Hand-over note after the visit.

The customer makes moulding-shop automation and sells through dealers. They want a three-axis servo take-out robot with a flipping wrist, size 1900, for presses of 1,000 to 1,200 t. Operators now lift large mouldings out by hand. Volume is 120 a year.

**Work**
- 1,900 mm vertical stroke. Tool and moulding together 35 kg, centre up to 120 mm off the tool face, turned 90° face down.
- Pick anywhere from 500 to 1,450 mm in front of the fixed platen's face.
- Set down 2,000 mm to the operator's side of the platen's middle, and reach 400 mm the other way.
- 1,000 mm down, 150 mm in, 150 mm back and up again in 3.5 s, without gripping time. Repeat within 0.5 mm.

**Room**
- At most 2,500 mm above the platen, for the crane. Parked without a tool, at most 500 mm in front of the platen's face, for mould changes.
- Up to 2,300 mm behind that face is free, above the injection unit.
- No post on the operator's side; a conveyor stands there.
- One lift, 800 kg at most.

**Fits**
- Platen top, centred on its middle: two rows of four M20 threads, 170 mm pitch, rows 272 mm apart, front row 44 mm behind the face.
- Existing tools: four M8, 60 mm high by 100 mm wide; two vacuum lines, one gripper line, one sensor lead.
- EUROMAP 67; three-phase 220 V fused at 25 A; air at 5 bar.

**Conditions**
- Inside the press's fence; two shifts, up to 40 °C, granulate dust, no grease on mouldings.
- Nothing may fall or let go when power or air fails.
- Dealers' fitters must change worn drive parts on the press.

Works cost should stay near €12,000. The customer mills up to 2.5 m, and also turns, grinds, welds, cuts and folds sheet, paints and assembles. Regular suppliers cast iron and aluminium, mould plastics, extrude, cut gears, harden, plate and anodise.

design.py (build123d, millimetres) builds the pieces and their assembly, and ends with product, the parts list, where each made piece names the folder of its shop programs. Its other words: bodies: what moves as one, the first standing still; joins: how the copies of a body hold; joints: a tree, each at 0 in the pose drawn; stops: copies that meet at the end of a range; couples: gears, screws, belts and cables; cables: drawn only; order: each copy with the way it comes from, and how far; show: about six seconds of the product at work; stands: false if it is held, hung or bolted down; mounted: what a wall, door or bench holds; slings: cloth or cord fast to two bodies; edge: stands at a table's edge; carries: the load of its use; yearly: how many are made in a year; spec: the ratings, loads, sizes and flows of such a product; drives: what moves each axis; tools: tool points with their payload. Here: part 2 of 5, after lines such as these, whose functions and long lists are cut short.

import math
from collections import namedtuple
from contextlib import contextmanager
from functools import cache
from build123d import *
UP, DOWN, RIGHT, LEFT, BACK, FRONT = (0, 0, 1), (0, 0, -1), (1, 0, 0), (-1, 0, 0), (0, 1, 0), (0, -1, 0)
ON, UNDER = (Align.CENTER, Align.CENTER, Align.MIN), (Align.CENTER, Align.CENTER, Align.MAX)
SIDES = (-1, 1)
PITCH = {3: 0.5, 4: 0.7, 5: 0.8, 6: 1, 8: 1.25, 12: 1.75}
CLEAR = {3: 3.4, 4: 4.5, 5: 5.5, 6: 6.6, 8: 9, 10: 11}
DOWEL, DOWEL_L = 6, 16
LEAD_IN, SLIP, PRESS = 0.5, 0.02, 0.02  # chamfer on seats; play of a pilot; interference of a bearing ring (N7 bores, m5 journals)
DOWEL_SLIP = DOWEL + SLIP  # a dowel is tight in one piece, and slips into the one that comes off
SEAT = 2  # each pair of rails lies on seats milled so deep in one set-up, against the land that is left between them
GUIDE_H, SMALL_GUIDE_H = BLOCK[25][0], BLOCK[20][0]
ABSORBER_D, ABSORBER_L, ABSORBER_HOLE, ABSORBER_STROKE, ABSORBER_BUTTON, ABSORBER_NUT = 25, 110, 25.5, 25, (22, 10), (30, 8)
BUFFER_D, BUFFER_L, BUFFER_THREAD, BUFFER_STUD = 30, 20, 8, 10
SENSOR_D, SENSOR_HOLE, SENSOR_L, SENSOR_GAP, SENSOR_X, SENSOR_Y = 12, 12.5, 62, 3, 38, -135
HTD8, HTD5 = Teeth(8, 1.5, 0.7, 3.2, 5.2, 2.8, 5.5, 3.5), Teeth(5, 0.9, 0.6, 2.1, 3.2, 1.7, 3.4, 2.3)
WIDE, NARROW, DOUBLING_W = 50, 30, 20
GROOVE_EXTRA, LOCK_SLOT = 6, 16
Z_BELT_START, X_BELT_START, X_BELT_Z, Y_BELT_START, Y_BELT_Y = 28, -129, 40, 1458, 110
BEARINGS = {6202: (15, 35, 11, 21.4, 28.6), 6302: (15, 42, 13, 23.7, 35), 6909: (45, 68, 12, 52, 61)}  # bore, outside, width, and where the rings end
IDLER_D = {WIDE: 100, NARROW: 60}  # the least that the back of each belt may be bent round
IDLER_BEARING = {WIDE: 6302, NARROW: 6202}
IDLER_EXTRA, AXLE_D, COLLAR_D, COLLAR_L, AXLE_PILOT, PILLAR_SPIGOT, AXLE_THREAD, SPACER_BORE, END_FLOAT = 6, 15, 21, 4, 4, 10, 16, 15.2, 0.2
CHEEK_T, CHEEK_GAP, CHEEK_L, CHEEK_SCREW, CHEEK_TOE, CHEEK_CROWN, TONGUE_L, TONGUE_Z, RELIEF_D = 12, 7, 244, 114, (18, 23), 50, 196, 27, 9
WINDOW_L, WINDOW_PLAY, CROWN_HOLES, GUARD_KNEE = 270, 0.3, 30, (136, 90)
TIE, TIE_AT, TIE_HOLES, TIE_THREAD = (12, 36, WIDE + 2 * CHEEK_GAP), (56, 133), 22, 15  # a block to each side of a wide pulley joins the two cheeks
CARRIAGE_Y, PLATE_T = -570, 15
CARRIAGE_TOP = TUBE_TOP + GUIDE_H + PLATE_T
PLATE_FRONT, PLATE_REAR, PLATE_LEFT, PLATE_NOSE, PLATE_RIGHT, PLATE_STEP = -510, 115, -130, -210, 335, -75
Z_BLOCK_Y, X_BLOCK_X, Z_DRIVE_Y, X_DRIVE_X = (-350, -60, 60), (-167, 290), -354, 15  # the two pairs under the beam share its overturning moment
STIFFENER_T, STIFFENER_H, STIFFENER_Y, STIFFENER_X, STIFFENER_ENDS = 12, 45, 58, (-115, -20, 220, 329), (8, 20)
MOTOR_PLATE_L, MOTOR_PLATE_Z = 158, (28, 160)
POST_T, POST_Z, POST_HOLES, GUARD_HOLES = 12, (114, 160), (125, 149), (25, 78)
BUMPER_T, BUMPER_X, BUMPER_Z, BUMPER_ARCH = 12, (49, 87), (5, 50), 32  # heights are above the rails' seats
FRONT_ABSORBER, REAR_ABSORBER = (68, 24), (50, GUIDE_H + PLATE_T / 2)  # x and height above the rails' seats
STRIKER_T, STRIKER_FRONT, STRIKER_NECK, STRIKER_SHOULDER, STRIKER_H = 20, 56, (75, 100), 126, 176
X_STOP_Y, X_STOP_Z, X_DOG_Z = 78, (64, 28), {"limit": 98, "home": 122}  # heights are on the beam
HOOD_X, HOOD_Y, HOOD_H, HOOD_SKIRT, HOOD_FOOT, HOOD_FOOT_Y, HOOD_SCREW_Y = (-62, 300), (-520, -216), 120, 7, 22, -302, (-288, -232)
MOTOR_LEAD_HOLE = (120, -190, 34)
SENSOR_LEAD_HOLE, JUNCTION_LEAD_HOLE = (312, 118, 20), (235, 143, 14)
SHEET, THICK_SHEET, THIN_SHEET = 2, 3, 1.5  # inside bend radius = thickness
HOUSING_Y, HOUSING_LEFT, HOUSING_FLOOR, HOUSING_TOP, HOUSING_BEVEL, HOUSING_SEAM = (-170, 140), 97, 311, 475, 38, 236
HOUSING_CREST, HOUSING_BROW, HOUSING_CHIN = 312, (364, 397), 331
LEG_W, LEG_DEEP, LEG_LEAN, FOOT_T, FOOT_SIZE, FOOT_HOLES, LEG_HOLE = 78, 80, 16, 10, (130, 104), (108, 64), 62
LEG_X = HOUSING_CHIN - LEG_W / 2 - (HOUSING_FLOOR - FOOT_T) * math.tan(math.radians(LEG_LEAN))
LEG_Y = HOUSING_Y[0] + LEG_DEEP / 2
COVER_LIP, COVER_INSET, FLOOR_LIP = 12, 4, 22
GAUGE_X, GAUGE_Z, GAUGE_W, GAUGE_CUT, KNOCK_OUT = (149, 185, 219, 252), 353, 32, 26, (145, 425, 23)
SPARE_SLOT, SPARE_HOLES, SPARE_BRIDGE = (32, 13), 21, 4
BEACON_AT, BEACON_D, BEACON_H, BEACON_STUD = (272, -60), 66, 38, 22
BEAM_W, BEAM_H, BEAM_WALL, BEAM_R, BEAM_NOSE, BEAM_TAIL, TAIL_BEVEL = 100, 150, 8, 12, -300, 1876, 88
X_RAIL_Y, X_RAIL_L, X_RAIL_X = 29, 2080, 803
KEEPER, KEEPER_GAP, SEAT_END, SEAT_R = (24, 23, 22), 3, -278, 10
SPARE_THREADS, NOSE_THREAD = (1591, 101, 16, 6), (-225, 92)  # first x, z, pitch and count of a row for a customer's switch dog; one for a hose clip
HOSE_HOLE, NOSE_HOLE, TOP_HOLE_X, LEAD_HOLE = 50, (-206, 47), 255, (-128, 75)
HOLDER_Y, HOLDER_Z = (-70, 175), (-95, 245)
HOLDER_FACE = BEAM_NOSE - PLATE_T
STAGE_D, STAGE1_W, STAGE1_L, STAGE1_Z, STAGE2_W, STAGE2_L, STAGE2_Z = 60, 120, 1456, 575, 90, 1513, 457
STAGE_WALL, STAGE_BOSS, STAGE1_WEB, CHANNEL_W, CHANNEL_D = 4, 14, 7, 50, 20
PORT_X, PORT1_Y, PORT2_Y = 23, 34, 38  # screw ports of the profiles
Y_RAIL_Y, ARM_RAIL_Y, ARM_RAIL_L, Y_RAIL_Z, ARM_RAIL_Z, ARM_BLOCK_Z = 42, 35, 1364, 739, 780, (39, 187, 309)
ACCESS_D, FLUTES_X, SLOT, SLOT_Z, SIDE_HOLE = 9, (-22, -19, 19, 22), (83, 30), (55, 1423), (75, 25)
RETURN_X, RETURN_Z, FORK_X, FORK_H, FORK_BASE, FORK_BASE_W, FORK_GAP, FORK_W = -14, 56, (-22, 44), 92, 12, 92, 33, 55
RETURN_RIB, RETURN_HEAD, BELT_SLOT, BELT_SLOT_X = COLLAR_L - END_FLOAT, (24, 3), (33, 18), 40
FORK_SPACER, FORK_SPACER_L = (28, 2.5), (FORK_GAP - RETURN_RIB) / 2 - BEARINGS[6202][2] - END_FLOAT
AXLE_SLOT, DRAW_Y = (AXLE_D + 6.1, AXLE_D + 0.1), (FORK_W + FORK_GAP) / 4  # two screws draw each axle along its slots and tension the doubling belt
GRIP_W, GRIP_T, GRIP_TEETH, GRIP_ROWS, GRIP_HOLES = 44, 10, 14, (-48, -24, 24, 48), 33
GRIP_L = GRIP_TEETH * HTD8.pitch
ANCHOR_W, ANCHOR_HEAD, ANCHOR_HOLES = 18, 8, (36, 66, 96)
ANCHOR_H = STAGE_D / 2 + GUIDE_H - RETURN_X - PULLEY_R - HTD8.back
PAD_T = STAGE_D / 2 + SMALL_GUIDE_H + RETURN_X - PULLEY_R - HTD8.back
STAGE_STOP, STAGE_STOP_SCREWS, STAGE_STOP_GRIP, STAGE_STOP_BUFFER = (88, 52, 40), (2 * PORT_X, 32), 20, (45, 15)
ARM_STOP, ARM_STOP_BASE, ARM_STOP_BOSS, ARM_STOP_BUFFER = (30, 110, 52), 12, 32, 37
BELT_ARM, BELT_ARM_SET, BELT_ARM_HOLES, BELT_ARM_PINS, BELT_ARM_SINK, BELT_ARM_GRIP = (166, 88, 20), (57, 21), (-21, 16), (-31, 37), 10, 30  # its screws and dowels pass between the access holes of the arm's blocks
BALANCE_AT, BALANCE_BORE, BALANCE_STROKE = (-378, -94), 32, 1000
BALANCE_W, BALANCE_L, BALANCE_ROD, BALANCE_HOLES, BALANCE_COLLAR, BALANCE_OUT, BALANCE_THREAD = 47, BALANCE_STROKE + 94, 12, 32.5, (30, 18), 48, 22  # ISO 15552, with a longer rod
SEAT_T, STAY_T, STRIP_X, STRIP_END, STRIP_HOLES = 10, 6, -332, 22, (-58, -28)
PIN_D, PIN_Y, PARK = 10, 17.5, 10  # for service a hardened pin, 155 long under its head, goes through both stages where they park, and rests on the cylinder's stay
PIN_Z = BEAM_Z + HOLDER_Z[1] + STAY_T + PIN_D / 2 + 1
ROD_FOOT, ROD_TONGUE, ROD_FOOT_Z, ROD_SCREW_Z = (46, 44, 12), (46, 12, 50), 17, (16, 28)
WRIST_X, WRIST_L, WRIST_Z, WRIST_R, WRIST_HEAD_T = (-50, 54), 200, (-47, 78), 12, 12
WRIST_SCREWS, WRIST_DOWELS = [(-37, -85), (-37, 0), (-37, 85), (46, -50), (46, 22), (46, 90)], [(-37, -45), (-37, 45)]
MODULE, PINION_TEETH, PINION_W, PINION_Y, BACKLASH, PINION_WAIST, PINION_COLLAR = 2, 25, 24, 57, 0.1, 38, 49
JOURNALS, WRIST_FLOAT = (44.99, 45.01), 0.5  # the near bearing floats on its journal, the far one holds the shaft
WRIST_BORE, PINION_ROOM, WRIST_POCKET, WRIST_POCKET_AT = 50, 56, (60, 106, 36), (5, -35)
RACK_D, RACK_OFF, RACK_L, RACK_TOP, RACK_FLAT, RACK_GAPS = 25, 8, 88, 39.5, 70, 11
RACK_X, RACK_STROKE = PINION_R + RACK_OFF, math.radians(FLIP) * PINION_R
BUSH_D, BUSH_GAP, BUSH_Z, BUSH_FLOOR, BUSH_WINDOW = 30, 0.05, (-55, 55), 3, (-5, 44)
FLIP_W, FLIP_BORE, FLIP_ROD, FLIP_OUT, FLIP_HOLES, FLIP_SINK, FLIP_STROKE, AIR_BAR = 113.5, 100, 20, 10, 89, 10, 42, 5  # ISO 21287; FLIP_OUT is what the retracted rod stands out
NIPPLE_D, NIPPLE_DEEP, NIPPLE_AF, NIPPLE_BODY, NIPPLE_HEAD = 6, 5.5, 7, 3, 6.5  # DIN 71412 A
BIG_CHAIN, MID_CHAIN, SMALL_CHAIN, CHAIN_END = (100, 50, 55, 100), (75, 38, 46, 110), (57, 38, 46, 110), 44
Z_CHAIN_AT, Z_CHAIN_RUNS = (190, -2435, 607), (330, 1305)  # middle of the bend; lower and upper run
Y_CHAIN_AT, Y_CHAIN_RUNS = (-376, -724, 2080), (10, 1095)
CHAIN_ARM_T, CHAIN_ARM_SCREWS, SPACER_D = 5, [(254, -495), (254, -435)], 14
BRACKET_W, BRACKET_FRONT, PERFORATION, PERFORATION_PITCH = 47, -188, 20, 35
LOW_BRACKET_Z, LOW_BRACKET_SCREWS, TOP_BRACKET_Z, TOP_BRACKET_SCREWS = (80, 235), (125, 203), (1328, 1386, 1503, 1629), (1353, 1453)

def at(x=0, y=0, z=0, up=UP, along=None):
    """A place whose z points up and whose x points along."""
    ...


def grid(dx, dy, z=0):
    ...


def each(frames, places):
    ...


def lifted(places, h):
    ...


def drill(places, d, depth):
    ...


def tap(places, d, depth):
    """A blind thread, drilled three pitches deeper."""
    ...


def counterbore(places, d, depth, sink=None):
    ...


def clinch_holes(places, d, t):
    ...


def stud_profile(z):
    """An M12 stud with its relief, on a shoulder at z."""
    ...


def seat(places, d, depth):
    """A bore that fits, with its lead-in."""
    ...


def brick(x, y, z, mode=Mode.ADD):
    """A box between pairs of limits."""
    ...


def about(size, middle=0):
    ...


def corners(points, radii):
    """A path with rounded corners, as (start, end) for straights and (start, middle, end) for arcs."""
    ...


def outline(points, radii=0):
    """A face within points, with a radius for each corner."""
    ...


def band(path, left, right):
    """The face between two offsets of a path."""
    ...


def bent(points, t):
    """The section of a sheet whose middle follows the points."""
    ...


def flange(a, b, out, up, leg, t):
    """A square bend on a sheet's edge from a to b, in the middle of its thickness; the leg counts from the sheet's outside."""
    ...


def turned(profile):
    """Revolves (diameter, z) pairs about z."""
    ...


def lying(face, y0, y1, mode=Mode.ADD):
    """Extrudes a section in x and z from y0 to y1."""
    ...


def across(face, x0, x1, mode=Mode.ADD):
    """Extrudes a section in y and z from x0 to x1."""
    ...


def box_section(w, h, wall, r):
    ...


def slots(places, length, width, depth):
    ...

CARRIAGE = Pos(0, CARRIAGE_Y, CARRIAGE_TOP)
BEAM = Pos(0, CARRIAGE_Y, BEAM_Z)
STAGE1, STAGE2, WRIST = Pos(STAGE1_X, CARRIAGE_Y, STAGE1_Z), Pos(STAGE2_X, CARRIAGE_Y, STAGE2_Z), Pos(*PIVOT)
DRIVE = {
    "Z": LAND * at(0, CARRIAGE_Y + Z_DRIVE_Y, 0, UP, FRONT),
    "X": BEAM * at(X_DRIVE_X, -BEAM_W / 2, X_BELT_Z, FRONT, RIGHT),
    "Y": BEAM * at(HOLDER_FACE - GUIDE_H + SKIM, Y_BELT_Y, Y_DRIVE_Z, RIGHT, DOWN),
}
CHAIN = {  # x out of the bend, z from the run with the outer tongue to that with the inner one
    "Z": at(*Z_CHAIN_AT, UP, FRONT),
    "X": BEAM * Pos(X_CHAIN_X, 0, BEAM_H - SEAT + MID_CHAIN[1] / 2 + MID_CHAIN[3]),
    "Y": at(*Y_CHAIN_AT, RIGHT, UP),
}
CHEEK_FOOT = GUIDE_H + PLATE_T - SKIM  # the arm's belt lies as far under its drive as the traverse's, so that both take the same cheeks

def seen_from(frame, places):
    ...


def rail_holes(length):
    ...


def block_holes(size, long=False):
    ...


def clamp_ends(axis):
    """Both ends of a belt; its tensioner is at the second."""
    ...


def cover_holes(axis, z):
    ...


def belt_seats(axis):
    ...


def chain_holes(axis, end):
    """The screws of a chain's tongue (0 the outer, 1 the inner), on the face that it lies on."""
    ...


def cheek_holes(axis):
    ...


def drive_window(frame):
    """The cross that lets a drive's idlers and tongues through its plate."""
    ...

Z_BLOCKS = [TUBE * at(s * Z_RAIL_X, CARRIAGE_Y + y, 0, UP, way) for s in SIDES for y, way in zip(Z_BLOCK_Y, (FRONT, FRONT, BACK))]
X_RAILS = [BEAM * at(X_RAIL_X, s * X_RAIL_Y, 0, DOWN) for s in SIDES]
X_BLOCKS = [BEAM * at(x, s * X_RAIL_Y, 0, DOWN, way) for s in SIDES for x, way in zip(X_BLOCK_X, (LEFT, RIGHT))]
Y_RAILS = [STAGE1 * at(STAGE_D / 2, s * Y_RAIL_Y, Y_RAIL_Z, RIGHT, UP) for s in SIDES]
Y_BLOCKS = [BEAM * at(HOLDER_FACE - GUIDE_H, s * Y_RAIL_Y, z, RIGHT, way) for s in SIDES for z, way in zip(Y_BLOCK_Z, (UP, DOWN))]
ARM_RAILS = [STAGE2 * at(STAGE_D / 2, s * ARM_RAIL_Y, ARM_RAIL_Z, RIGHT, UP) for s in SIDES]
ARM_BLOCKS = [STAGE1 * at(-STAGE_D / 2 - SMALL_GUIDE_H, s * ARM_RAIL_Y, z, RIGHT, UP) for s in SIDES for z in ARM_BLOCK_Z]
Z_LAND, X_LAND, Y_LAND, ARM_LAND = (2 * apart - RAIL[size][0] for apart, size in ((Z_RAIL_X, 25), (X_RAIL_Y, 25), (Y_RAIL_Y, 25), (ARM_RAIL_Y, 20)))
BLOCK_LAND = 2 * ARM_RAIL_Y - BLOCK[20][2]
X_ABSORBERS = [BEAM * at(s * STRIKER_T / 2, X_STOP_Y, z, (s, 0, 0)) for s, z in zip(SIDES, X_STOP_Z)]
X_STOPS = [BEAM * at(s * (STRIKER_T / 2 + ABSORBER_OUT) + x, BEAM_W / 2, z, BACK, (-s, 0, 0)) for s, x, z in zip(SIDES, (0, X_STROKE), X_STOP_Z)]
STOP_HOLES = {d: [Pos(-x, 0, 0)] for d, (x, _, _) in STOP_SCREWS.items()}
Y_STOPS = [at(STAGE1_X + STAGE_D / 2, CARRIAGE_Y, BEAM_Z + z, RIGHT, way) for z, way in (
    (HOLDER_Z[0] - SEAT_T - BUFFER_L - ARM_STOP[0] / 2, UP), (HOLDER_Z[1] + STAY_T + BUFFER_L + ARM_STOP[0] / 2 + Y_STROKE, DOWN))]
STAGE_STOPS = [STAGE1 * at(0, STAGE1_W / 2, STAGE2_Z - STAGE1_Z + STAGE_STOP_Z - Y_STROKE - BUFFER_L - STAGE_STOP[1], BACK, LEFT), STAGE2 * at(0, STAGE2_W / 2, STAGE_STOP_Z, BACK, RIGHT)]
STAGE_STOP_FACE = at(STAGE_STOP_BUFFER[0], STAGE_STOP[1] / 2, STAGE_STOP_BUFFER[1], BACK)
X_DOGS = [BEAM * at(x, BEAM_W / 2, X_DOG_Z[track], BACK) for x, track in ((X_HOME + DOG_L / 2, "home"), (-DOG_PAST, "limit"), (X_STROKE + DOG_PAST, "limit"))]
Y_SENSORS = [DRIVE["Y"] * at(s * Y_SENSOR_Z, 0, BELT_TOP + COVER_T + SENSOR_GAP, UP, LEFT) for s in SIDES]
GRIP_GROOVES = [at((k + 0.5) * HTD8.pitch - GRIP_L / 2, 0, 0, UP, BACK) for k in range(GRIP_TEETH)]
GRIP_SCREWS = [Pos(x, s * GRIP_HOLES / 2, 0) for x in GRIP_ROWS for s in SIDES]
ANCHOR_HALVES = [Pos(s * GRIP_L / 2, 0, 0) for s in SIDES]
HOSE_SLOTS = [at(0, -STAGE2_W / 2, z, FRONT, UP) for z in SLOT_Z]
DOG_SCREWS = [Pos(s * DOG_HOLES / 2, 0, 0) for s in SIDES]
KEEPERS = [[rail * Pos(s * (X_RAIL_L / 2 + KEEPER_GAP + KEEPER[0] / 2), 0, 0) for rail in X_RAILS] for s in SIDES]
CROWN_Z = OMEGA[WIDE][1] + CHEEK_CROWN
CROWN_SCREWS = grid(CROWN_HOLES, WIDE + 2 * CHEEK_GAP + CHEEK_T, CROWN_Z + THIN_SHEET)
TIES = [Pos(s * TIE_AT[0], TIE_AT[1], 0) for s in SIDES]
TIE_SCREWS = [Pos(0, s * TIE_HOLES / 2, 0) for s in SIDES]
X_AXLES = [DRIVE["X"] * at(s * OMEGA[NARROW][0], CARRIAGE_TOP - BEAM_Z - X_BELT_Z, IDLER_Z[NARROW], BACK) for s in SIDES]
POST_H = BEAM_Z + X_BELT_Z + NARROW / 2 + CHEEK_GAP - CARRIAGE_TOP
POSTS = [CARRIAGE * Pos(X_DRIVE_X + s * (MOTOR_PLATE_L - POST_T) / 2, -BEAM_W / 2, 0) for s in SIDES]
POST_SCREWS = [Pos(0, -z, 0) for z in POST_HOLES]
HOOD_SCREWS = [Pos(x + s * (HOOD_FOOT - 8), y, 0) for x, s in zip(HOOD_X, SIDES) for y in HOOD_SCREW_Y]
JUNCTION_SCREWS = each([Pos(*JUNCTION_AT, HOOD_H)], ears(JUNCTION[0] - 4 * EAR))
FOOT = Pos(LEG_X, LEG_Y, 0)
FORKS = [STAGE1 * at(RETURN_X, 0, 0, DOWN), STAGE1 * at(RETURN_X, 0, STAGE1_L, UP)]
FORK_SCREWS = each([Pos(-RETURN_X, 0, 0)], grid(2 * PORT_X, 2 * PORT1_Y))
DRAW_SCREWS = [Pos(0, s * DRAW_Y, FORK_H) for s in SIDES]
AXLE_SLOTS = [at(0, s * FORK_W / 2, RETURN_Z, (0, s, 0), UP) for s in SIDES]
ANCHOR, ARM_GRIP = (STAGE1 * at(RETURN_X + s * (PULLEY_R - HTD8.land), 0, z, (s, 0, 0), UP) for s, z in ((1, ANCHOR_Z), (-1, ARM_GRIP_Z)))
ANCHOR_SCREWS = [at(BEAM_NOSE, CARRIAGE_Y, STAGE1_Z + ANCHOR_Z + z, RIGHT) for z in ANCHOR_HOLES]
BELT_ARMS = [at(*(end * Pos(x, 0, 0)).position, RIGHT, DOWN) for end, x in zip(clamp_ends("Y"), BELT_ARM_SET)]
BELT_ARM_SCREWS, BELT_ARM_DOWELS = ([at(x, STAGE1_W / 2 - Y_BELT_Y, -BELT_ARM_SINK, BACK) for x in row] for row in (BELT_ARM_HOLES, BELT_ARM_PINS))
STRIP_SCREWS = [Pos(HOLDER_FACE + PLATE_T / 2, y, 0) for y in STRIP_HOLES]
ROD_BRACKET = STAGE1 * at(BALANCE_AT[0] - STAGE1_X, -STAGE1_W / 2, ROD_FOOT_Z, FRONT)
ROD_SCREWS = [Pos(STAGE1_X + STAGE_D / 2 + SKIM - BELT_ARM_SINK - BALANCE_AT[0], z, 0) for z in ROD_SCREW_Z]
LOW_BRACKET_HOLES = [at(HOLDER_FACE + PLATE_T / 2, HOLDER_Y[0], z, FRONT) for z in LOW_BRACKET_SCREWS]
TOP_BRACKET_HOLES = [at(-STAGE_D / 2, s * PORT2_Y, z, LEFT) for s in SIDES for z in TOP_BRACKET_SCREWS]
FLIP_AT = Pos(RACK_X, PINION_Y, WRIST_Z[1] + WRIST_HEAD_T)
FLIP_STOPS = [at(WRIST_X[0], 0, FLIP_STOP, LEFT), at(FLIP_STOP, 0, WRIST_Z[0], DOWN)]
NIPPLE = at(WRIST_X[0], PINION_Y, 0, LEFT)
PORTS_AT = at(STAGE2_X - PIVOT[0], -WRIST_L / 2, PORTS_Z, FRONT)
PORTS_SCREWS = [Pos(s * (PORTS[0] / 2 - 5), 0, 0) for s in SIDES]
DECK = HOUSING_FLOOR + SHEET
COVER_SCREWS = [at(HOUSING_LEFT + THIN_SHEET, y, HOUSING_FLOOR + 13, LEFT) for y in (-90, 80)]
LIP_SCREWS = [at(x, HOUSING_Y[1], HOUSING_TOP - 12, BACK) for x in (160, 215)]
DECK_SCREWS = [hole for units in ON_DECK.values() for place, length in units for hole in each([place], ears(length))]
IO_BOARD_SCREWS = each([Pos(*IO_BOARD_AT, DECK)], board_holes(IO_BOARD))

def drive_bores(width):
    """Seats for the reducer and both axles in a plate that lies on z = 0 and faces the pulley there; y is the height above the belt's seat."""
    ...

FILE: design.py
@cache
def make_drive_cheek():
    foot, top, toe, heel = CHEEK_FOOT, CROWN_Z, CHEEK_FOOT + CHEEK_TOE[1], CHEEK_L / 2 - CHEEK_TOE[0]
    half = [(TONGUE_L / 2, TONGUE_Z), (TONGUE_L / 2, foot + RELIEF_D), (TONGUE_L / 2 + RELIEF_D, foot + RELIEF_D), (TONGUE_L / 2 + RELIEF_D, foot), (CHEEK_L / 2, foot), (CHEEK_L / 2, toe), (heel, toe),
            (heel, toe + 35), (CHEEK_CROWN, top)]
    radii = [6, RELIEF_D / 2, RELIEF_D / 2, 0, 0, 0, RELIEF_D / 2, 10, 10]
    with BuildPart() as cheek:
        extrude(outline(half + [(-x, y) for x, y in half[::-1]], radii + radii[::-1]), CHEEK_T)
        drive_bores(WIDE)
        drill(lifted(each(TIES, TIE_SCREWS), CHEEK_T), CLEAR[6], CHEEK_T)
        drill([at(s * CHEEK_SCREW, toe, CHEEK_T / 2, BACK) for s in SIDES], CLEAR[6], CHEEK_TOE[1])
        tap([at(s * CROWN_HOLES / 2, top, CHEEK_T / 2, BACK) for s in SIDES], 4, 8)
    return cheek.part


@cache
def make_cheek_tie():  # it keeps the reducer's shaft square to the belt
    with BuildPart() as tie:
        Box(*TIE, align=UNDER)
        tap(TIE_SCREWS + each(TIE_SCREWS, [at(0, 0, -TIE[2], DOWN)]), 6, TIE_THREAD)
    return tie.part


@cache
def make_drive_guard():
    t = THIN_SHEET
    half = [(GUARD_KNEE[0], CHEEK_FOOT + 2), GUARD_KNEE, (CHEEK_CROWN + 2, CROWN_Z + t / 2)]
    with BuildPart() as guard:
        lying(bent(half + [(-x, z) for x, z in half[::-1]], t), *about(WIDE + 2 * (CHEEK_GAP + CHEEK_T)))
        drill(CROWN_SCREWS, CLEAR[4], t)
    return guard.part


@cache
def make_motor_plate():
    with BuildPart() as plate:
        brick(about(MOTOR_PLATE_L), MOTOR_PLATE_Z, (0, CHEEK_T))
        drive_bores(NARROW)
        drill([Pos(s * (MOTOR_PLATE_L - POST_T) / 2, y, CHEEK_T) for s in SIDES for y in POST_HOLES], CLEAR[6], CHEEK_T)
    return plate.part


@cache
def make_motor_post():
    with BuildPart() as post:
        brick(about(POST_T), [-z for z in POST_Z], (0, POST_H))
        tap(lifted(POST_SCREWS, POST_H) + each(POST_SCREWS, [at(up=DOWN)]), 6, 13)
        tap([at(0, -POST_Z[1], z, FRONT) for z in GUARD_HOLES], 4, 8)
    return post.part


@cache
def make_pulley_guard():
    with BuildPart() as guard:
        extrude(outline([(x * MOTOR_PLATE_L / 2, y) for x, y in ((-1, 1), (1, 1), (1, POST_H + CHEEK_T), (-1, POST_H + CHEEK_T))], 2), SHEET)
        drill([Pos(s * (MOTOR_PLATE_L - POST_T) / 2, z, SHEET) for s in SIDES for z in GUARD_HOLES], CLEAR[4], SHEET)
    return guard.part


def idler_profile(width):
    _, outside, wide, _, lip = BEARINGS[IDLER_BEARING[width]]
    end, c = (width + IDLER_EXTRA) / 2, LEAD_IN
    half = [(lip + 1.4, end - wide), (outside - PRESS, end - wide), (outside - PRESS, end - c), (outside + 2 * c, end), (IDLER_D[width] - 2, end), (IDLER_D[width], end - 1)]
    return half + [(d, -z) for d, z in half[::-1]]


@cache
def make_wide_idler():
    with BuildPart() as roller:
        turned(idler_profile(WIDE))
    return roller.part


@cache
def make_narrow_idler():
    with BuildPart() as roller:
        turned(idler_profile(NARROW))
    return roller.part


def idler_axle_profile():
    end, d, c = WIDE / 2 + CHEEK_GAP + AXLE_PILOT, AXLE_D - SLIP, LEAD_IN
    collar = (AXLE_PILOT - end, AXLE_PILOT + COLLAR_L - end)
    return [(0, -end), (d - 2 * c, -end), (d, c - end), (d, collar[0]), (COLLAR_D, collar[0]), (COLLAR_D, collar[1]), (d, collar[1]), (d, end - c), (d - 2 * c, end), (0, end)]


@cache
def make_idler_axle():
    end = idler_axle_profile()[-1][1]
    with BuildPart() as axle:
        turned(idler_axle_profile())
        tap([at(0, 0, end), at(0, 0, -end, DOWN)], 8, AXLE_THREAD)
    return axle.part


def idler_pillar_profile():
    top, d, c = POST_H + AXLE_PILOT, AXLE_D - SLIP, LEAD_IN
    shoulder = POST_H - COLLAR_L - NARROW - IDLER_EXTRA
    return [(0, -PILLAR_SPIGOT), (d - 2 * c, -PILLAR_SPIGOT), (d, c - PILLAR_SPIGOT), (d, 0), (COLLAR_D, 0), (COLLAR_D, shoulder), (d, shoulder), (d, top - c), (d - 2 * c, top), (0, top)]


@cache
def make_idler_pillar():
    with BuildPart() as pillar:
        turned(idler_pillar_profile())
        tap([at(0, 0, POST_H + AXLE_PILOT)], 8, AXLE_THREAD)
    return pillar.part


def axle_sleeve(length):
    """It slips over an idler's axle and bears on the inner rings only."""
    with BuildPart() as tube:
        turned([(SPACER_BORE, 0), (COLLAR_D, 0), (COLLAR_D, length), (SPACER_BORE, length)])
    return tube.part


def between_bearings(width):
    return width + IDLER_EXTRA - 2 * BEARINGS[IDLER_BEARING[width]][2]


@cache
def make_bearing_spacer():
    return axle_sleeve(COLLAR_L - END_FLOAT)


@cache
def make_wide_sleeve():
    return axle_sleeve(between_bearings(WIDE))


@cache
def make_narrow_sleeve():
    return axle_sleeve(between_bearings(NARROW))


# ---------------------------------------------------------------- carriage

@cache
def make_carriage_plate():
    t = PLATE_T
    with BuildPart() as plate:
        extrude(outline([(PLATE_LEFT, PLATE_FRONT), (PLATE_RIGHT, PLATE_FRONT), (PLATE_RIGHT, PLATE_REAR), (PLATE_NOSE, PLATE_REAR), (PLATE_NOSE, PLATE_STEP), (PLATE_LEFT, PLATE_STEP + PLATE_NOSE - PLATE_LEFT)], 8), -t)
        drive_window(CARRIAGE.inverse() * DRIVE["Z"])
        top = [Pos(p.position.X, p.position.Y, 0) for p in seen_from(CARRIAGE, each(Z_BLOCKS, block_holes(25, True)) + each(X_BLOCKS, block_holes(25)) + each(POSTS, POST_SCREWS))]
        drill(top, CLEAR[6], t)
        drill(seen_from(CARRIAGE, cheek_holes("Z")), 6, t)
        drill(seen_from(CARRIAGE, X_AXLES), AXLE_D, t)
        drill([FOOT], LEG_HOLE, t)
        drill([Pos(*MOTOR_LEAD_HOLE[:2])], MOTOR_LEAD_HOLE[2], t)
        drill(each([FOOT], grid(*FOOT_HOLES)), CLEAR[8], t)
        drill([Pos(*p) for p in CHAIN_ARM_SCREWS], 6, t)
        drill(HOOD_SCREWS, 5, t)
        drill([Pos(s * SENSOR_X, SENSOR_Y, 0) for s in SIDES], SENSOR_HOLE, t)
    return plate.part


@cache
def make_stiffener():
    (x0, x1, x2, x3), (left, right) = STIFFENER_X, STIFFENER_ENDS
    with BuildPart() as rib:
        extrude(outline([(x0, 0), (x3, 0), (x3, right), (x2, STIFFENER_H), (x1, STIFFENER_H), (x0, left)]), STIFFENER_T)
    return rib.part


@cache
def make_bumper():
    (inner, outer), (low, high) = BUMPER_X, BUMPER_Z
    half = [(inner, BUMPER_ARCH), (inner, low), (outer, low), (outer, high)]
    with BuildPart() as bumper:
        extrude(outline(half + [(-x, z) for x, z in half[::-1]], 4), BUMPER_T)
        drill([Pos(s * FRONT_ABSORBER[0], FRONT_ABSORBER[1], BUMPER_T) for s in SIDES], ABSORBER_HOLE, BUMPER_T)
    return bumper.part


@cache
def make_striker():
    (near, far), rib, rear = STRIKER_NECK, STIFFENER_Y + STIFFENER_T, PLATE_REAR - 6
    with BuildPart() as striker:
        across(outline([(rib, 0), (rear, 0), (rear, STRIKER_SHOULDER - 20), (far, STRIKER_SHOULDER), (far, STRIKER_H), (near, STRIKER_H), (near, STRIKER_SHOULDER), (STRIKER_FRONT, STRIKER_SHOULDER),
                        (STRIKER_FRONT, STIFFENER_H), (rib, STIFFENER_H)], [0, 0, 10, 0, 4, 4, 2, 6, 0, 0]), *about(STRIKER_T))
        drill(seen_from(CARRIAGE, X_ABSORBERS), ABSORBER_HOLE, STRIKER_T)
        drill([at(0, far, GUIDE_H + z, BACK) for z in X_DOG_Z.values()], SENSOR_HOLE, far - near)
    return striker.part


@cache
def make_chain_arm():
    holes = seen_from(CARRIAGE, chain_holes("Z", 1))
    left, right = Z_CHAIN_AT[0] - BIG_CHAIN[0] / 2, CHAIN_ARM_SCREWS[0][0] + 14
    front, rear = holes[0].position.Y - CHAIN_END / 2, CHAIN_ARM_SCREWS[1][1] + 14
    with BuildPart() as arm:
        extrude(outline([(left, front), (right, front), (right, rear), (left, rear)], 6), -CHAIN_ARM_T)
        drill([Pos(p.position.X, p.position.Y) for p in holes], 5, CHAIN_ARM_T)
        drill([Pos(*p) for p in CHAIN_ARM_SCREWS], CLEAR[6], CHAIN_ARM_T)
    return arm.part


@cache
def make_drive_hood():
    t, (x0, x1), (y0, y1), top = SHEET, HOOD_X, HOOD_Y, HOOD_H - SHEET / 2
    with BuildPart() as hood:
        lying(bent([(x0 - HOOD_FOOT, t / 2), (x0 + t / 2, t / 2), (x0 + t / 2, top), (x1 - t / 2, top), (x1 - t / 2, t / 2), (x1 + HOOD_FOOT, t / 2)], t), y0 + 2 * t, y1)
        brick((x0 - HOOD_FOOT, x1 + HOOD_FOOT), (y0, HOOD_FOOT_Y), (0, HOOD_SKIRT), Mode.SUBTRACT)
        flange((x0 + 3 * t, y0 + 2 * t, top), (x1 - 3 * t, y0 + 2 * t, top), FRONT, DOWN, HOOD_H - HOOD_SKIRT, t)
        brick(about(BIG_CHAIN[0] + 12, Z_CHAIN_AT[0]), (y0, y0 + t), (0, 26), Mode.SUBTRACT)
        drill(lifted(HOOD_SCREWS, t), CLEAR[5], t)
        clinch_holes(JUNCTION_SCREWS, 4, t)
        slots([at(x1, Z_DRIVE_Y, 35 + 14 * k, RIGHT) for k in range(5)], 110, 6, t)  # motor vents
    return hood.part


# ---------------------------------------------------------------- valve housing

LEAN = Vector(math.sin(math.radians(LEG_LEAN)), math.cos(math.radians(LEG_LEAN)))
LEG_CORNERS = [(LEG_X - LEG_W / 2, FOOT_T), (LEG_X + LEG_W / 2, FOOT_T), (HOUSING_CHIN, HOUSING_FLOOR), (HOUSING_CHIN - LEG_W, HOUSING_FLOOR)]


def housing_head():
    """The head's outline from the brow over the top; it steps in where the cover wraps it."""
    left, top = HOUSING_LEFT + COVER_INSET, HOUSING_TOP - COVER_INSET
    return [HOUSING_BROW, (HOUSING_CREST, HOUSING_TOP), (HOUSING_SEAM, HOUSING_TOP), (HOUSING_SEAM, top), (left + HOUSING_BEVEL - 2, top), (left, top - HOUSING_BEVEL + 2), (left, HOUSING_FLOOR)]


@cache
def make_housing_front():
    t = THICK_SHEET
    with BuildPart() as front:
        extrude(outline([*LEG_CORNERS[:3], *housing_head(), LEG_CORNERS[3]], [0, 0, 0, 4, 4, 0, 0, 4, 4, 0, 2]), t)
        drill([Pos(*JUNCTION_LEAD_HOLE[:2], t)], JUNCTION_LEAD_HOLE[2], t)
        for x in GAUGE_X[:2]:
            brick(about(GAUGE_CUT, x), about(GAUGE_CUT, GAUGE_Z), (0, t), Mode.SUBTRACT)
        drill(each([Pos(x, GAUGE_Z, t) for x in GAUGE_X[2:]], grid(SPARE_HOLES, SPARE_HOLES)) + [Pos(*KNOCK_OUT[:2], t)], CLEAR[3], t)
        with BuildSketch():  # knock-outs for two more switches and a button, each on two bridges
            with Locations(*[(x, GAUGE_Z) for x in GAUGE_X[2:]]):
                SlotOverall(*SPARE_SLOT, rotation=90)
                SlotOverall(*[size - 2 * t for size in SPARE_SLOT], rotation=90, mode=Mode.SUBTRACT)
                Rectangle(GAUGE_CUT, SPARE_BRIDGE, mode=Mode.SUBTRACT)
            with Locations(KNOCK_OUT[:2]):
                Circle(KNOCK_OUT[2] / 2)
                Circle(KNOCK_OUT[2] / 2 - t, mode=Mode.SUBTRACT)
                Rectangle(KNOCK_OUT[2] + 1, SPARE_BRIDGE, mode=Mode.SUBTRACT)
        extrude(amount=t, mode=Mode.SUBTRACT)
    return front.part


@cache
def make_housing_back():
    with BuildPart() as back:
        extrude(outline([(HOUSING_CHIN, HOUSING_FLOOR), *housing_head()], [0, 4, 4, 0, 0, 4, 4, 0]), THICK_SHEET)
        clinch_holes([Pos(p.position.X, p.position.Z, THICK_SHEET) for p in LIP_SCREWS], 4, THICK_SHEET)
    return back.part


@cache
def make_housing_leg():
    t, y = THICK_SHEET, HOUSING_Y[0] + LEG_DEEP - THICK_SHEET / 2
    inset = 2 * t / LEAN.Y
    web = [(x + s * inset, z) for (x, z), s in zip(LEG_CORNERS, (1, -1, -1, 1))]
    with BuildPart() as leg:
        lying(outline(web), y - t / 2, y + t / 2)
        for low, high, s in ((web[0], web[3], -1), (web[1], web[2], 1)):
            a, b = Vector(low) + LEAN * (1 + s), Vector(high) - LEAN * (1 - s)
            flange((a.X, y, a.Y), (b.X, y, b.Y), (s * LEAN.Y, 0, -s * LEAN.X), FRONT, LEG_DEEP - t, t)
    return leg.part


@cache
def make_housing_foot():
    with BuildPart() as foot:
        with BuildSketch():
            RectangleRounded(*FOOT_SIZE, 6)
        extrude(amount=FOOT_T)
        drill([Pos(0, 0, FOOT_T)], LEG_HOLE, FOOT_T)
        drill(grid(*FOOT_HOLES, FOOT_T), 8, FOOT_T)
    return foot.part


INSIDE_Y = (HOUSING_Y[0] + THICK_SHEET, HOUSING_Y[1] - THICK_SHEET)


@cache
def make_housing_floor():
    t, x = SHEET, HOUSING_LEFT + THIN_SHEET
    with BuildPart() as floor:
        brick((x + 2 * t, HOUSING_CHIN - t - 0.2), INSIDE_Y, (HOUSING_FLOOR, DECK))
        flange((x + 2 * t, INSIDE_Y[0] + 2, DECK - t / 2), (x + 2 * t, INSIDE_Y[1] - 2, DECK - t / 2), LEFT, UP, FLOOR_LIP, t)
        clinch_holes(COVER_SCREWS + DECK_SCREWS, 4, t)
        clinch_holes(IO_BOARD_SCREWS, 3, t)
        drill([Pos(*SENSOR_LEAD_HOLE[:2], DECK)], SENSOR_LEAD_HOLE[2], t)
        drill([Pos(HOUSING_CHIN - LEG_W / 2, LEG_Y, DECK)], LEG_HOLE, t)
    return floor.part


ROOF_SLOPE = (Vector(HOUSING_CREST, HOUSING_TOP) - Vector(HOUSING_BROW)).normalized()
SHELF_Z = CHAIN["X"].position.Z + MID_CHAIN[3] - MID_CHAIN[1] / 2 - CARRIAGE_TOP


@cache
def make_housing_roof():
    t = SHEET
    window = Vector(HOUSING_BROW) + ROOF_SLOPE * 36
    with BuildPart() as roof:
        lying(band(corners([(HOUSING_CHIN + 0.2, HOUSING_FLOOR + 0.6), HOUSING_BROW, (HOUSING_CREST, HOUSING_TOP), (HOUSING_SEAM, HOUSING_TOP)], 2 * t), t, 0), *INSIDE_Y)
        drill([Pos(*BEACON_AT, HOUSING_TOP)], BEACON_STUD + 0.5, t)
        with Locations(at(window.X, 0, window.Y, (ROOF_SLOPE.Y, 0, -ROOF_SLOPE.X), BACK)):
            Box(MID_CHAIN[0] + 5, 56, t, align=UNDER, mode=Mode.SUBTRACT)
    return roof.part


@cache
def make_chain_shelf():
    holes = seen_from(CARRIAGE, chain_holes("X", 1))
    x0, x1, x2, w = HOUSING_CREST + 8, HOUSING_CREST + 36, holes[0].position.X + CHAIN_END / 2, MID_CHAIN[0] / 2
    with BuildPart() as shelf:
        extrude(outline([(x0, INSIDE_Y[0]), (x1, INSIDE_Y[0]), (x1, -w), (x2, -w), (x2, w), (x1, w), (x1, INSIDE_Y[1]), (x0, INSIDE_Y[1])], [0, 0, 2, 3, 3, 2, 0, 0]), -THICK_SHEET)
        clinch_holes([Pos(p.position.X, p.position.Y) for p in holes], 5, THICK_SHEET)
    return shelf.part


@cache
def make_housing_cover():
    t, (y0, y1) = THIN_SHEET, (HOUSING_Y[0] + THIN_SHEET, HOUSING_Y[1] - THIN_SHEET)
    x, z = HOUSING_LEFT + t / 2, HOUSING_TOP - t / 2
    line = [Vector(x, HOUSING_FLOOR), Vector(x, z - HOUSING_BEVEL), Vector(x + HOUSING_BEVEL, z), Vector(HOUSING_SEAM - 0.5, z)]
    with BuildPart() as cover:
        lying(bent(line, t), y0, y1)
        for k, (a, b) in enumerate(zip(line, line[1:])):
            way = (b - a).normalized()
            for y, out, lip in ((y0, FRONT, COVER_LIP), (y1, BACK, COVER_LIP + 7)):
                p, q = a + way * (lip * 0.45 * (k > 0)), b - way * (lip * 0.45 * (k < 2))
                flange((p.X, y, p.Y), (q.X, y, q.Y), out, (way.Y, 0, -way.X), lip, t)
        drill(lifted(COVER_SCREWS + LIP_SCREWS, t), CLEAR[4], t)
    return cover.part

# ---------------------------------------------------------------- crosswise beam

HOSE_HOLES = [at(NOSE_HOLE[0], -BEAM_W / 2, NOSE_HOLE[1], FRONT), at(TOP_HOLE_X, 0, BEAM_H - SEAT), at(LEAD_HOLE[0], BEAM_W / 2, LEAD_HOLE[1], BACK)]


@cache
def make_crosswise_beam():
    top, (first, row, pitch, count) = BEAM_H - SEAT, SPARE_THREADS
    with BuildPart() as beam:
        across(Pos(0, BEAM_H / 2 - SEAT) * box_section(BEAM_W, BEAM_H, BEAM_WALL, BEAM_R), BEAM_NOSE, BEAM_TAIL)
        for s in SIDES:  # the seats end short of the holder's weld
            extrude(outline([(x, s * y) for x, y in ((SEAT_END, X_LAND / 2), (BEAM_TAIL, X_LAND / 2), (BEAM_TAIL, BEAM_W), (SEAT_END, BEAM_W))], [SEAT_R, 0, 0, 0]), -SEAT, mode=Mode.SUBTRACT)
        lying(outline([(BEAM_TAIL - TAIL_BEVEL, top), (BEAM_TAIL, top - TAIL_BEVEL), (BEAM_TAIL, top)]), *about(BEAM_W), Mode.SUBTRACT)
        drill(seen_from(BEAM, each(X_RAILS, rail_holes(X_RAIL_L)) + belt_seats("X") + KEEPERS[0] + KEEPERS[1]), 6, BEAM_WALL)
        for d, holes in STOP_HOLES.items():
            drill(seen_from(BEAM, each(X_STOPS, holes)), d, BEAM_WALL)
        drill(seen_from(BEAM, each(X_DOGS, DOG_SCREWS) + chain_holes("X", 0)), 5, BEAM_WALL)
        drill([at(x, -BEAM_W / 2, z, FRONT) for x, z in [NOSE_THREAD] + [(first + k * pitch, row) for k in range(count)]], 5, BEAM_WALL)
        drill(HOSE_HOLES, HOSE_HOLE, BEAM_WALL)
    return beam.part


@cache
def make_tail_cap():
    t, x, top = THICK_SHEET, -THICK_SHEET, BEAM_H - SEAT
    knee = top - TAIL_BEVEL - 1.5
    with BuildPart() as cap:
        lying(bent([(x, BEAM_R - SEAT), (x, knee), (x - (top - BEAM_R - 1.5 - knee), top - BEAM_R - 1.5)], t), *about(BEAM_W - 2 * BEAM_WALL))
    return cap.part


@cache
def make_rail_keeper():
    with BuildPart() as keeper:
        Box(*KEEPER, align=ON)
        drill([Pos(0, 0, KEEPER[2])], CLEAR[6], KEEPER[2])
    return keeper.part


@cache
def make_holder_plate():
    def behind(places):
        return [at(BEAM_NOSE, p.position.Y, p.position.Z, RIGHT) for p in seen_from(BEAM, places)]

    with BuildPart() as holder:
        brick((HOLDER_FACE, BEAM_NOSE), HOLDER_Y, HOLDER_Z)
        fillet(holder.edges().filter_by(Axis.X).group_by(Axis.Y)[-1], 25)
        drive_window(BEAM.inverse() * DRIVE["Y"])
        drill(behind(each(Y_BLOCKS, block_holes(25)) + ANCHOR_SCREWS), CLEAR[6], PLATE_T)
        drill(behind(cheek_holes("Y")), 6, PLATE_T)
        drill(behind(Y_SENSORS), SENSOR_HOLE, PLATE_T)
        drill(behind(each(clamp_ends("Y")[1:], cover_holes("Y", 0)[4:])), ACCESS_D + 1, PLATE_T)
        tap(lifted(STRIP_SCREWS, HOLDER_Z[1]) + each(lifted(STRIP_SCREWS, HOLDER_Z[0]), [at(up=DOWN)]), 6, 12)
        tap(LOW_BRACKET_HOLES, 5, 9)
    return holder.part


def cylinder_plate(t):
    (x, y), w = BALANCE_AT, BALANCE_W / 2 + 7
    with BuildPart() as plate:
        extrude(outline([(x - w, y - w), (x + w, y - w), (BEAM_NOSE, HOLDER_Y[0] - 8), (BEAM_NOSE, STRIP_END), (STRIP_X, STRIP_END), (STRIP_X, y + w + 1), (x - w, y + w + 1)], [6, 10, 10, 4, 4, 4, 6]), t)
        drill(lifted(STRIP_SCREWS, t), CLEAR[6], t)
    return plate.part


@cache
def make_cylinder_seat():
    with BuildPart() as plate:
        add(cylinder_plate(SEAT_T))
        drill([Pos(*BALANCE_AT, SEAT_T)], BALANCE_COLLAR[0] + 0.5, SEAT_T)
        drill(each([Pos(*BALANCE_AT, SEAT_T)], grid(BALANCE_HOLES, BALANCE_HOLES)), CLEAR[6], SEAT_T)
    return plate.part


@cache
def make_cylinder_stay():
    with BuildPart() as plate:
        add(cylinder_plate(STAY_T))
        with BuildSketch():
            with Locations(BALANCE_AT):
                RectangleRounded(BALANCE_W + 0.6, BALANCE_W + 0.6, 6.3)
        extrude(amount=STAY_T, mode=Mode.SUBTRACT)
    return plate.part


@cache
def make_lower_chain_bracket():
    t, (z0, z1) = THICK_SHEET, LOW_BRACKET_Z
    web, front = Y_CHAIN_AT[0] + SMALL_CHAIN[3] - SMALL_CHAIN[1] / 2 - t / 2, BRACKET_FRONT - t / 2
    end = web - t / 2 + BRACKET_W
    with BuildPart() as bracket:
        extrude(Pos(0, 0, z0) * bent([(HOLDER_FACE - 4, HOLDER_Y[0] - t / 2), (web, HOLDER_Y[0] - t / 2), (web, front), (end, front)], t), z1 - z0)
        chamfer(bracket.edges().filter_by(Axis.Y).group_by(Axis.X)[-1], 8)
        drill([at(web + BRACKET_W / 2, front - t / 2, z1 - 24 - k * PERFORATION_PITCH, FRONT) for k in range(4)], PERFORATION, t)
        drill(lifted(LOW_BRACKET_HOLES, t), CLEAR[5], t)
        clinch_holes(seen_from(BEAM, chain_holes("Y", 1)), 5, t)
    return bracket.part


# ---------------------------------------------------------------- telescopic arm

def mirrored(half):
    return half + [(x, -y) for x, y in half[::-1]]


def first_stage_section():
    """As extruded, before its seats are milled."""
    d, w, c, t = STAGE_D / 2, STAGE1_W / 2, CHANNEL_W / 2, STAGE_WALL
    web, boss = STAGE1_WEB - d, STAGE_BOSS - d
    with BuildSketch() as section:
        add(outline(mirrored([(d - CHANNEL_D, c), (d + SEAT, c), (d + SEAT, w), (-d - SEAT, w)]), 1))
        add(outline(mirrored([(d - CHANNEL_D - t, c + t), (-boss, c + t), (-boss, w - t), (boss, w - t), (boss, PORT1_Y - 7), (web, PORT1_Y - 7)]), 0.5), mode=Mode.SUBTRACT)
    return section.sketch


def stage_seats(land, rail_z, w, length):
    """What is milled off a stage's face beside and beyond the land between its rails, as limits in y and z."""
    low, high = about(ARM_RAIL_L, rail_z)
    return [((s * land / 2, s * w / 2), (0, length)) for s in SIDES] + [(about(w), (0, low)), (about(w), (high, length))]


@cache
def make_first_stage():
    with BuildPart() as stage:
        extrude(first_stage_section(), STAGE1_L)
        for y, z in stage_seats(Y_LAND, Y_RAIL_Z, STAGE1_W, STAGE1_L):
            brick(about(SEAT, (STAGE_D + SEAT) / 2), y, z, Mode.SUBTRACT)
        for s in SIDES:
            brick(about(SEAT, -(STAGE_D + SEAT) / 2), (s * BLOCK_LAND / 2, s * STAGE1_W / 2), (0, STAGE1_L), Mode.SUBTRACT)
        drill(seen_from(STAGE1, each(Y_RAILS, rail_holes(ARM_RAIL_L)) + each(Y_STOPS, [Pos(0, s * Y_RAIL_Y) for s in SIDES])), 6, STAGE_BOSS)
        inside = lifted(seen_from(STAGE1, each(ARM_BLOCKS, block_holes(20))), STAGE_D)
        drill(inside, CLEAR[5], STAGE_D)
        drill(inside, ACCESS_D, STAGE_D - STAGE1_WEB)
        tap(seen_from(STAGE1, each(FORKS, FORK_SCREWS)), 6, 15)
        tap(seen_from(STAGE1, each(BELT_ARMS, BELT_ARM_SCREWS) + each([ROD_BRACKET], ROD_SCREWS) + each(STAGE_STOPS[:1], grid(*STAGE_STOP_SCREWS))), 6, 12)
        drill(seen_from(STAGE1, each(BELT_ARMS, BELT_ARM_DOWELS)), DOWEL, DOWEL_L / 2)
        drill([at(STAGE_D / 2, PIN_Y, PIN_Z - STAGE1_Z + PARK, RIGHT)], CLEAR[PIN_D], STAGE_D + SEAT)
    return stage.part


def second_stage_section():
    """As extruded, before its seats are milled."""
    d, w, t, b = STAGE_D / 2, STAGE2_W / 2, STAGE_WALL, STAGE_BOSS
    with BuildSketch() as section:
        add(outline(mirrored([(d + SEAT, w), (-d, w)]), [1, 2, 2, 1]))
        add(outline(mirrored([(d - t, w - b - 1), (d - b, w - b - 1), (d - b, w - t), (b - d, w - t), (b - d, w - b - 1), (t - d, w - b - 1)]), 0.8), mode=Mode.SUBTRACT)
        with Locations(*[(x, s * w) for x in FLUTES_X for s in SIDES]):
            Rectangle(1.2, 1.2, mode=Mode.SUBTRACT)
    return section.sketch


@cache
def make_second_stage():
    with BuildPart() as stage:
        extrude(second_stage_section(), STAGE2_L)
        for y, z in stage_seats(ARM_LAND, ARM_RAIL_Z, STAGE2_W, STAGE2_L):
            brick(about(SEAT, (STAGE_D + SEAT) / 2), y, z, Mode.SUBTRACT)
        drill(seen_from(STAGE2, each(STAGE_STOPS[1:], grid(*STAGE_STOP_SCREWS))), 6, STAGE_BOSS + 1)
        tap(seen_from(STAGE2, each(ARM_RAILS, rail_holes(ARM_RAIL_L))), 5, 13)
        tap(TOP_BRACKET_HOLES, 5, 11)
        tap(each([at(up=DOWN)], grid(2 * PORT_X, 2 * PORT2_Y)), 6, 16)
        grip = [at(-STAGE_D / 2, p.position.Y, p.position.Z, LEFT) for p in seen_from(STAGE2, each([ARM_GRIP], GRIP_SCREWS[:4]))]
        drill(grip, CLEAR[4], STAGE_D)
        drill(grip, ACCESS_D, STAGE_WALL)
        slots(HOSE_SLOTS, *SLOT, STAGE_WALL)
        drill([at(-STAGE_D / 2, 0, SIDE_HOLE[0], LEFT)], SIDE_HOLE[1], STAGE_WALL)
        drill([at(STAGE_D / 2 + SEAT, PIN_Y, PIN_Z - STAGE2_Z + 2 * PARK, RIGHT)], CLEAR[PIN_D], STAGE_WALL + SEAT)
    return stage.part


@cache
def make_pulley_block():
    x0, x1 = FORK_X
    with BuildPart() as fork:
        lying(outline([(x0, 0), (x1, 0), (x1, FORK_H), (x0, FORK_H)], [0, 0, 10, 14]), *about(FORK_W))
        brick(FORK_X, about(FORK_GAP), (FORK_BASE, FORK_H), Mode.SUBTRACT)
        brick(FORK_X, about(FORK_BASE_W), (0, FORK_BASE))
        slots([at(BELT_SLOT_X, 0, FORK_BASE, UP, BACK)], *BELT_SLOT, FORK_BASE)
        drill(lifted(FORK_SCREWS, FORK_BASE), CLEAR[6], FORK_BASE)
        slots(AXLE_SLOTS, *AXLE_SLOT, FORK_W / 2)
        drill(DRAW_SCREWS, CLEAR[5], FORK_H - RETURN_Z)
    return fork.part


def fork_spacer_profile():
    (d, t), length = FORK_SPACER, FORK_SPACER_L
    return [(SPACER_BORE, 0), (COLLAR_D, 0), (COLLAR_D, length - t), (d, length - t), (d, length), (SPACER_BORE, length)]


@cache
def make_fork_spacer():  # its flange covers the axle's slot
    with BuildPart() as spacer:
        turned(fork_spacer_profile())
    return spacer.part


def return_axle_profile():
    d, c, (head, h), end = AXLE_D - SLIP, LEAD_IN, RETURN_HEAD, FORK_W - END_FLOAT
    return [(0, -h), (head - 2 * c, -h), (head, c - h), (head, 0), (d, 0), (d, end - c), (d - 2 * c, end), *stud_profile(end)]


@cache
def make_return_axle():
    with BuildPart() as axle:
        turned(return_axle_profile())
        drill([at(0, AXLE_D / 2, FORK_W / 2 + s * DRAW_Y, BACK) for s in SIDES], 5, AXLE_D)
    return axle.part


def belt_grip(stretches):
    with BuildPart() as grip:
        Box(len(stretches) * GRIP_L, GRIP_W, GRIP_T, align=UNDER)
        slots(each(stretches, GRIP_GROOVES), DOUBLING_W + GROOVE_EXTRA, HTD8.groove_w, HTD8.groove_deep)
        drill(each(stretches, GRIP_SCREWS), 4, GRIP_T)
    return grip.part


@cache
def make_belt_grip():
    return belt_grip([Pos()])


@cache
def make_anchor_grip():
    return belt_grip(ANCHOR_HALVES)


@cache
def make_belt_anchor():
    with BuildPart() as anchor:
        Box(2 * GRIP_L, GRIP_W, ANCHOR_HEAD, align=ON)
        Box(2 * GRIP_L, ANCHOR_W, ANCHOR_H, align=ON)
        counterbore(lifted(each(ANCHOR_HALVES, GRIP_SCREWS), ANCHOR_HEAD), 4, ANCHOR_HEAD)
        tap([Pos(x, 0, ANCHOR_H) for x in ANCHOR_HOLES], 6, 13)
    return anchor.part


@cache
def make_belt_pad():
    with BuildPart() as pad:
        Box(GRIP_L, GRIP_W, PAD_T, align=ON)
        drill(lifted(GRIP_SCREWS, PAD_T), CLEAR[4], PAD_T)
    return pad.part


@cache
def make_stage_stop():  # one on each stage: they end the second stage's stroke
    length, w, h = STAGE_STOP
    with BuildPart() as stop:
        brick((-STAGE_D / 2, length - STAGE_D / 2), about(w), (0, h))
        counterbore(grid(*STAGE_STOP_SCREWS, h), 6, h, h - STAGE_STOP_GRIP)
        tap([STAGE_STOP_FACE], BUFFER_THREAD, BUFFER_STUD + 2)
    return stop.part


@cache
def make_arm_stop():
    (length, w, h), b = ARM_STOP, ARM_STOP_BOSS / 2
    half = [(w / 2, 0), (w / 2, ARM_STOP_BASE), (b, ARM_STOP_BASE), (b, h)]
    with BuildPart() as stop:
        across(outline(half + [(-y, z) for y, z in half[::-1]], [0, 2, 8, 6, 6, 8, 2, 0]), *about(length))
        drill([Pos(0, s * Y_RAIL_Y, ARM_STOP_BASE) for s in SIDES], CLEAR[6], ARM_STOP_BASE)
        drill([at(length / 2, 0, ARM_STOP_BUFFER, RIGHT)], BUFFER_THREAD, length)
    return stop.part


@cache
def make_belt_arm():
    length, w, t = BELT_ARM
    y0 = STAGE1_W / 2 - Y_BELT_Y
    with BuildPart() as arm:
        brick(about(length), (y0, y0 + w), (-t, 0))
        seats = belt_seats("Y")
        drill(seen_from(BELT_ARMS[0], seats[:2]) + seen_from(BELT_ARMS[1], seats[2:]), 6, t)  # it serves at either end
        drill(each(BELT_ARM_DOWELS, [at(up=DOWN)]), DOWEL_SLIP, DOWEL_L / 2 + 3)
        counterbore(lifted(BELT_ARM_SCREWS, w), 6, w, w - BELT_ARM_GRIP)
    return arm.part


ROD_EYE = -STAGE1_W / 2 - BALANCE_AT[1]


@cache
def make_rod_bracket():
    (w, h, t), (tongue_w, tongue_t, reach) = ROD_FOOT, ROD_TONGUE
    with BuildPart() as bracket:
        brick(about(w), (-tongue_t / 2, h - tongue_t / 2), (0, t))
        Box(tongue_w, tongue_t, reach, align=ON)
        drill(lifted(ROD_SCREWS, t), CLEAR[6], t)
        drill([at(0, tongue_t / 2, ROD_EYE, BACK)], CLEAR[10], tongue_t)
    return bracket.part


@cache
def make_upper_chain_bracket():
    t, (z0, z1, z2, z3) = THICK_SHEET, TOP_BRACKET_Z
    x, front, near, far = -STAGE_D / 2 - t / 2, BRACKET_FRONT + t, -STAGE2_W / 2 - 2, STAGE2_W / 2 + 3
    a, b = Vector(x, front, z1 + 2 * t), Vector(x, near, z0 + 2 * t)
    way = (b - a).normalized()
    with BuildPart() as bracket:
        across(outline([(front, z3), (a.Y, a.Z), (b.Y, b.Z), (far, b.Z), (far, z2), (near, z2), (front + 70, z3)], [0, 0, 0, 6, 6, 20, 10]), x - t / 2, x + t / 2)
        flange((x, front, z1 + 3 * t), (x, front, z3), FRONT, RIGHT, BRACKET_W, t)
        flange(a + way * t, b - way * t, (0, way.Z, -way.Y), RIGHT, BRACKET_W, t)
        chamfer(bracket.edges().filter_by(Axis.Y).group_by(Axis.Z)[-1].sort_by(Axis.X)[-1], 12)
        drill([at(x + BRACKET_W / 2, BRACKET_FRONT - t, z3 - 29 - k * PERFORATION_PITCH, FRONT) for k in range(6)], PERFORATION, t)
        drill(lifted(TOP_BRACKET_HOLES, t), CLEAR[5], t)
        clinch_holes(seen_from(STAGE2, chain_holes("Y", 0)), 5, t)
    return bracket.part


# ---------------------------------------------------------------- wrist

HEAD_SCREWS = seen_from(WRIST, each([STAGE2 * at(0, 0, -WRIST_HEAD_T, DOWN)], grid(2 * PORT_X, 2 * PORT2_Y)))


@cache
def make_wrist_head():
    (x0, x1), y, top = WRIST_X, WRIST_L / 2, WRIST_Z[1] + WRIST_HEAD_T
    x2, (y1, y2) = RACK_X + FLIP_W / 2, about(FLIP_W, PINION_Y)
    with BuildPart() as head:
        extrude(Pos(0, 0, WRIST_Z[1]) * outline([(x0, -y), (x1, -y), (x1, y1), (x2, y1), (x2, y2), (x0, y2)], [3, 3, 10, 6, 6, 3]), WRIST_HEAD_T)
        counterbore(HEAD_SCREWS + [Pos(*p, top) for p in WRIST_SCREWS], 6, WRIST_HEAD_T)
        drill([Pos(*p, top) for p in WRIST_DOWELS], DOWEL_SLIP, WRIST_HEAD_T)
        drill(each([FLIP_AT], grid(FLIP_HOLES, FLIP_HOLES)), 8, WRIST_HEAD_T)
        drill([FLIP_AT], RACK_D + 3, WRIST_HEAD_T)
    return head.part


@cache
def make_wrist_body():
    (x0, x1), (z0, z1), (_, outside, wide, _, _) = WRIST_X, WRIST_Z, BEARINGS[6909]
    near, far = (at(0, s * WRIST_L / 2, 0, (0, s, 0)) for s in SIDES)
    with BuildPart() as body:
        lying(outline([(x0, z0), (x1, z0), (x1, z1), (x0, z1)], [WRIST_R, WRIST_R, 0, 0]), *about(WRIST_L))
        drill([near], WRIST_BORE, WRIST_L)
        drill([near], PINION_ROOM, wide + 6)
        drill([far], PINION_ROOM, WRIST_L / 2 - PINION_Y + PINION_W / 2 + 3)
        seat([near], outside - PRESS, wide + WRIST_FLOAT)
        seat([far], outside - PRESS, wide)
        drill([Pos(RACK_X, PINION_Y, z1)], RACK_D + 1, z1 - z0)
        seat([at(RACK_X, PINION_Y, z0, DOWN)], BUSH_D, BUSH_Z[1] - z0)
        drill([NIPPLE], NIPPLE_D, NIPPLE_DEEP + 2.5)  # it greases the teeth, and by them the rack's bush
        drill([NIPPLE], NIPPLE_D - PITCH[NIPPLE_D], -x0)
        with BuildSketch(Plane.XY.offset(z1)):  # saves weight
            with Locations(WRIST_POCKET_AT):
                RectangleRounded(*WRIST_POCKET[:2], 11)
        extrude(amount=-WRIST_POCKET[2], mode=Mode.SUBTRACT)
        tap([Pos(*p, z1) for p in WRIST_SCREWS], 6, 16.5)
        drill([Pos(*p, z1) for p in WRIST_DOWELS], DOWEL, DOWEL_L / 2)
        tap(FLIP_STOPS, 8, 18)
        tap(each([PORTS_AT], PORTS_SCREWS), 4, 8)
    return body.part


def gear_face(teeth):
    """Involute teeth of 20 degrees, the first on x."""
    pitch = MODULE * teeth / 2
    base, tip, root = pitch * math.cos(math.radians(20)), pitch + MODULE, pitch - 1.25 * MODULE

    def flank(r):
        pressure = math.acos(base / max(r, base))
        return (math.pi * MODULE / 2 - BACKLASH) / (2 * pitch) + math.tan(math.radians(20)) - math.radians(20) - math.tan(pressure) + pressure

    def point(r, angle):
        return Vector(r * math.cos(angle), r * math.sin(angle))

    edges, step, radii = [], 2 * math.pi / teeth, [base + (tip - base) * k / 4 for k in range(5)]
    for a in (k * step for k in range(teeth)):
        rise, fall = ([point(r, a + s * flank(r)) for r in radii] for s in SIDES)
        edges += [Edge.make_line(point(root, a - flank(root)), rise[0]), Edge.make_spline(rise), Edge.make_three_point_arc(rise[-1], point(tip, a), fall[-1]), Edge.make_spline(fall[::-1]),
                  Edge.make_line(fall[0], point(root, a + flank(root))), Edge.make_three_point_arc(point(root, a + flank(root)), point(root, a + step / 2), point(root, a + step - flank(root)))]
    return Face(Wire(edges))
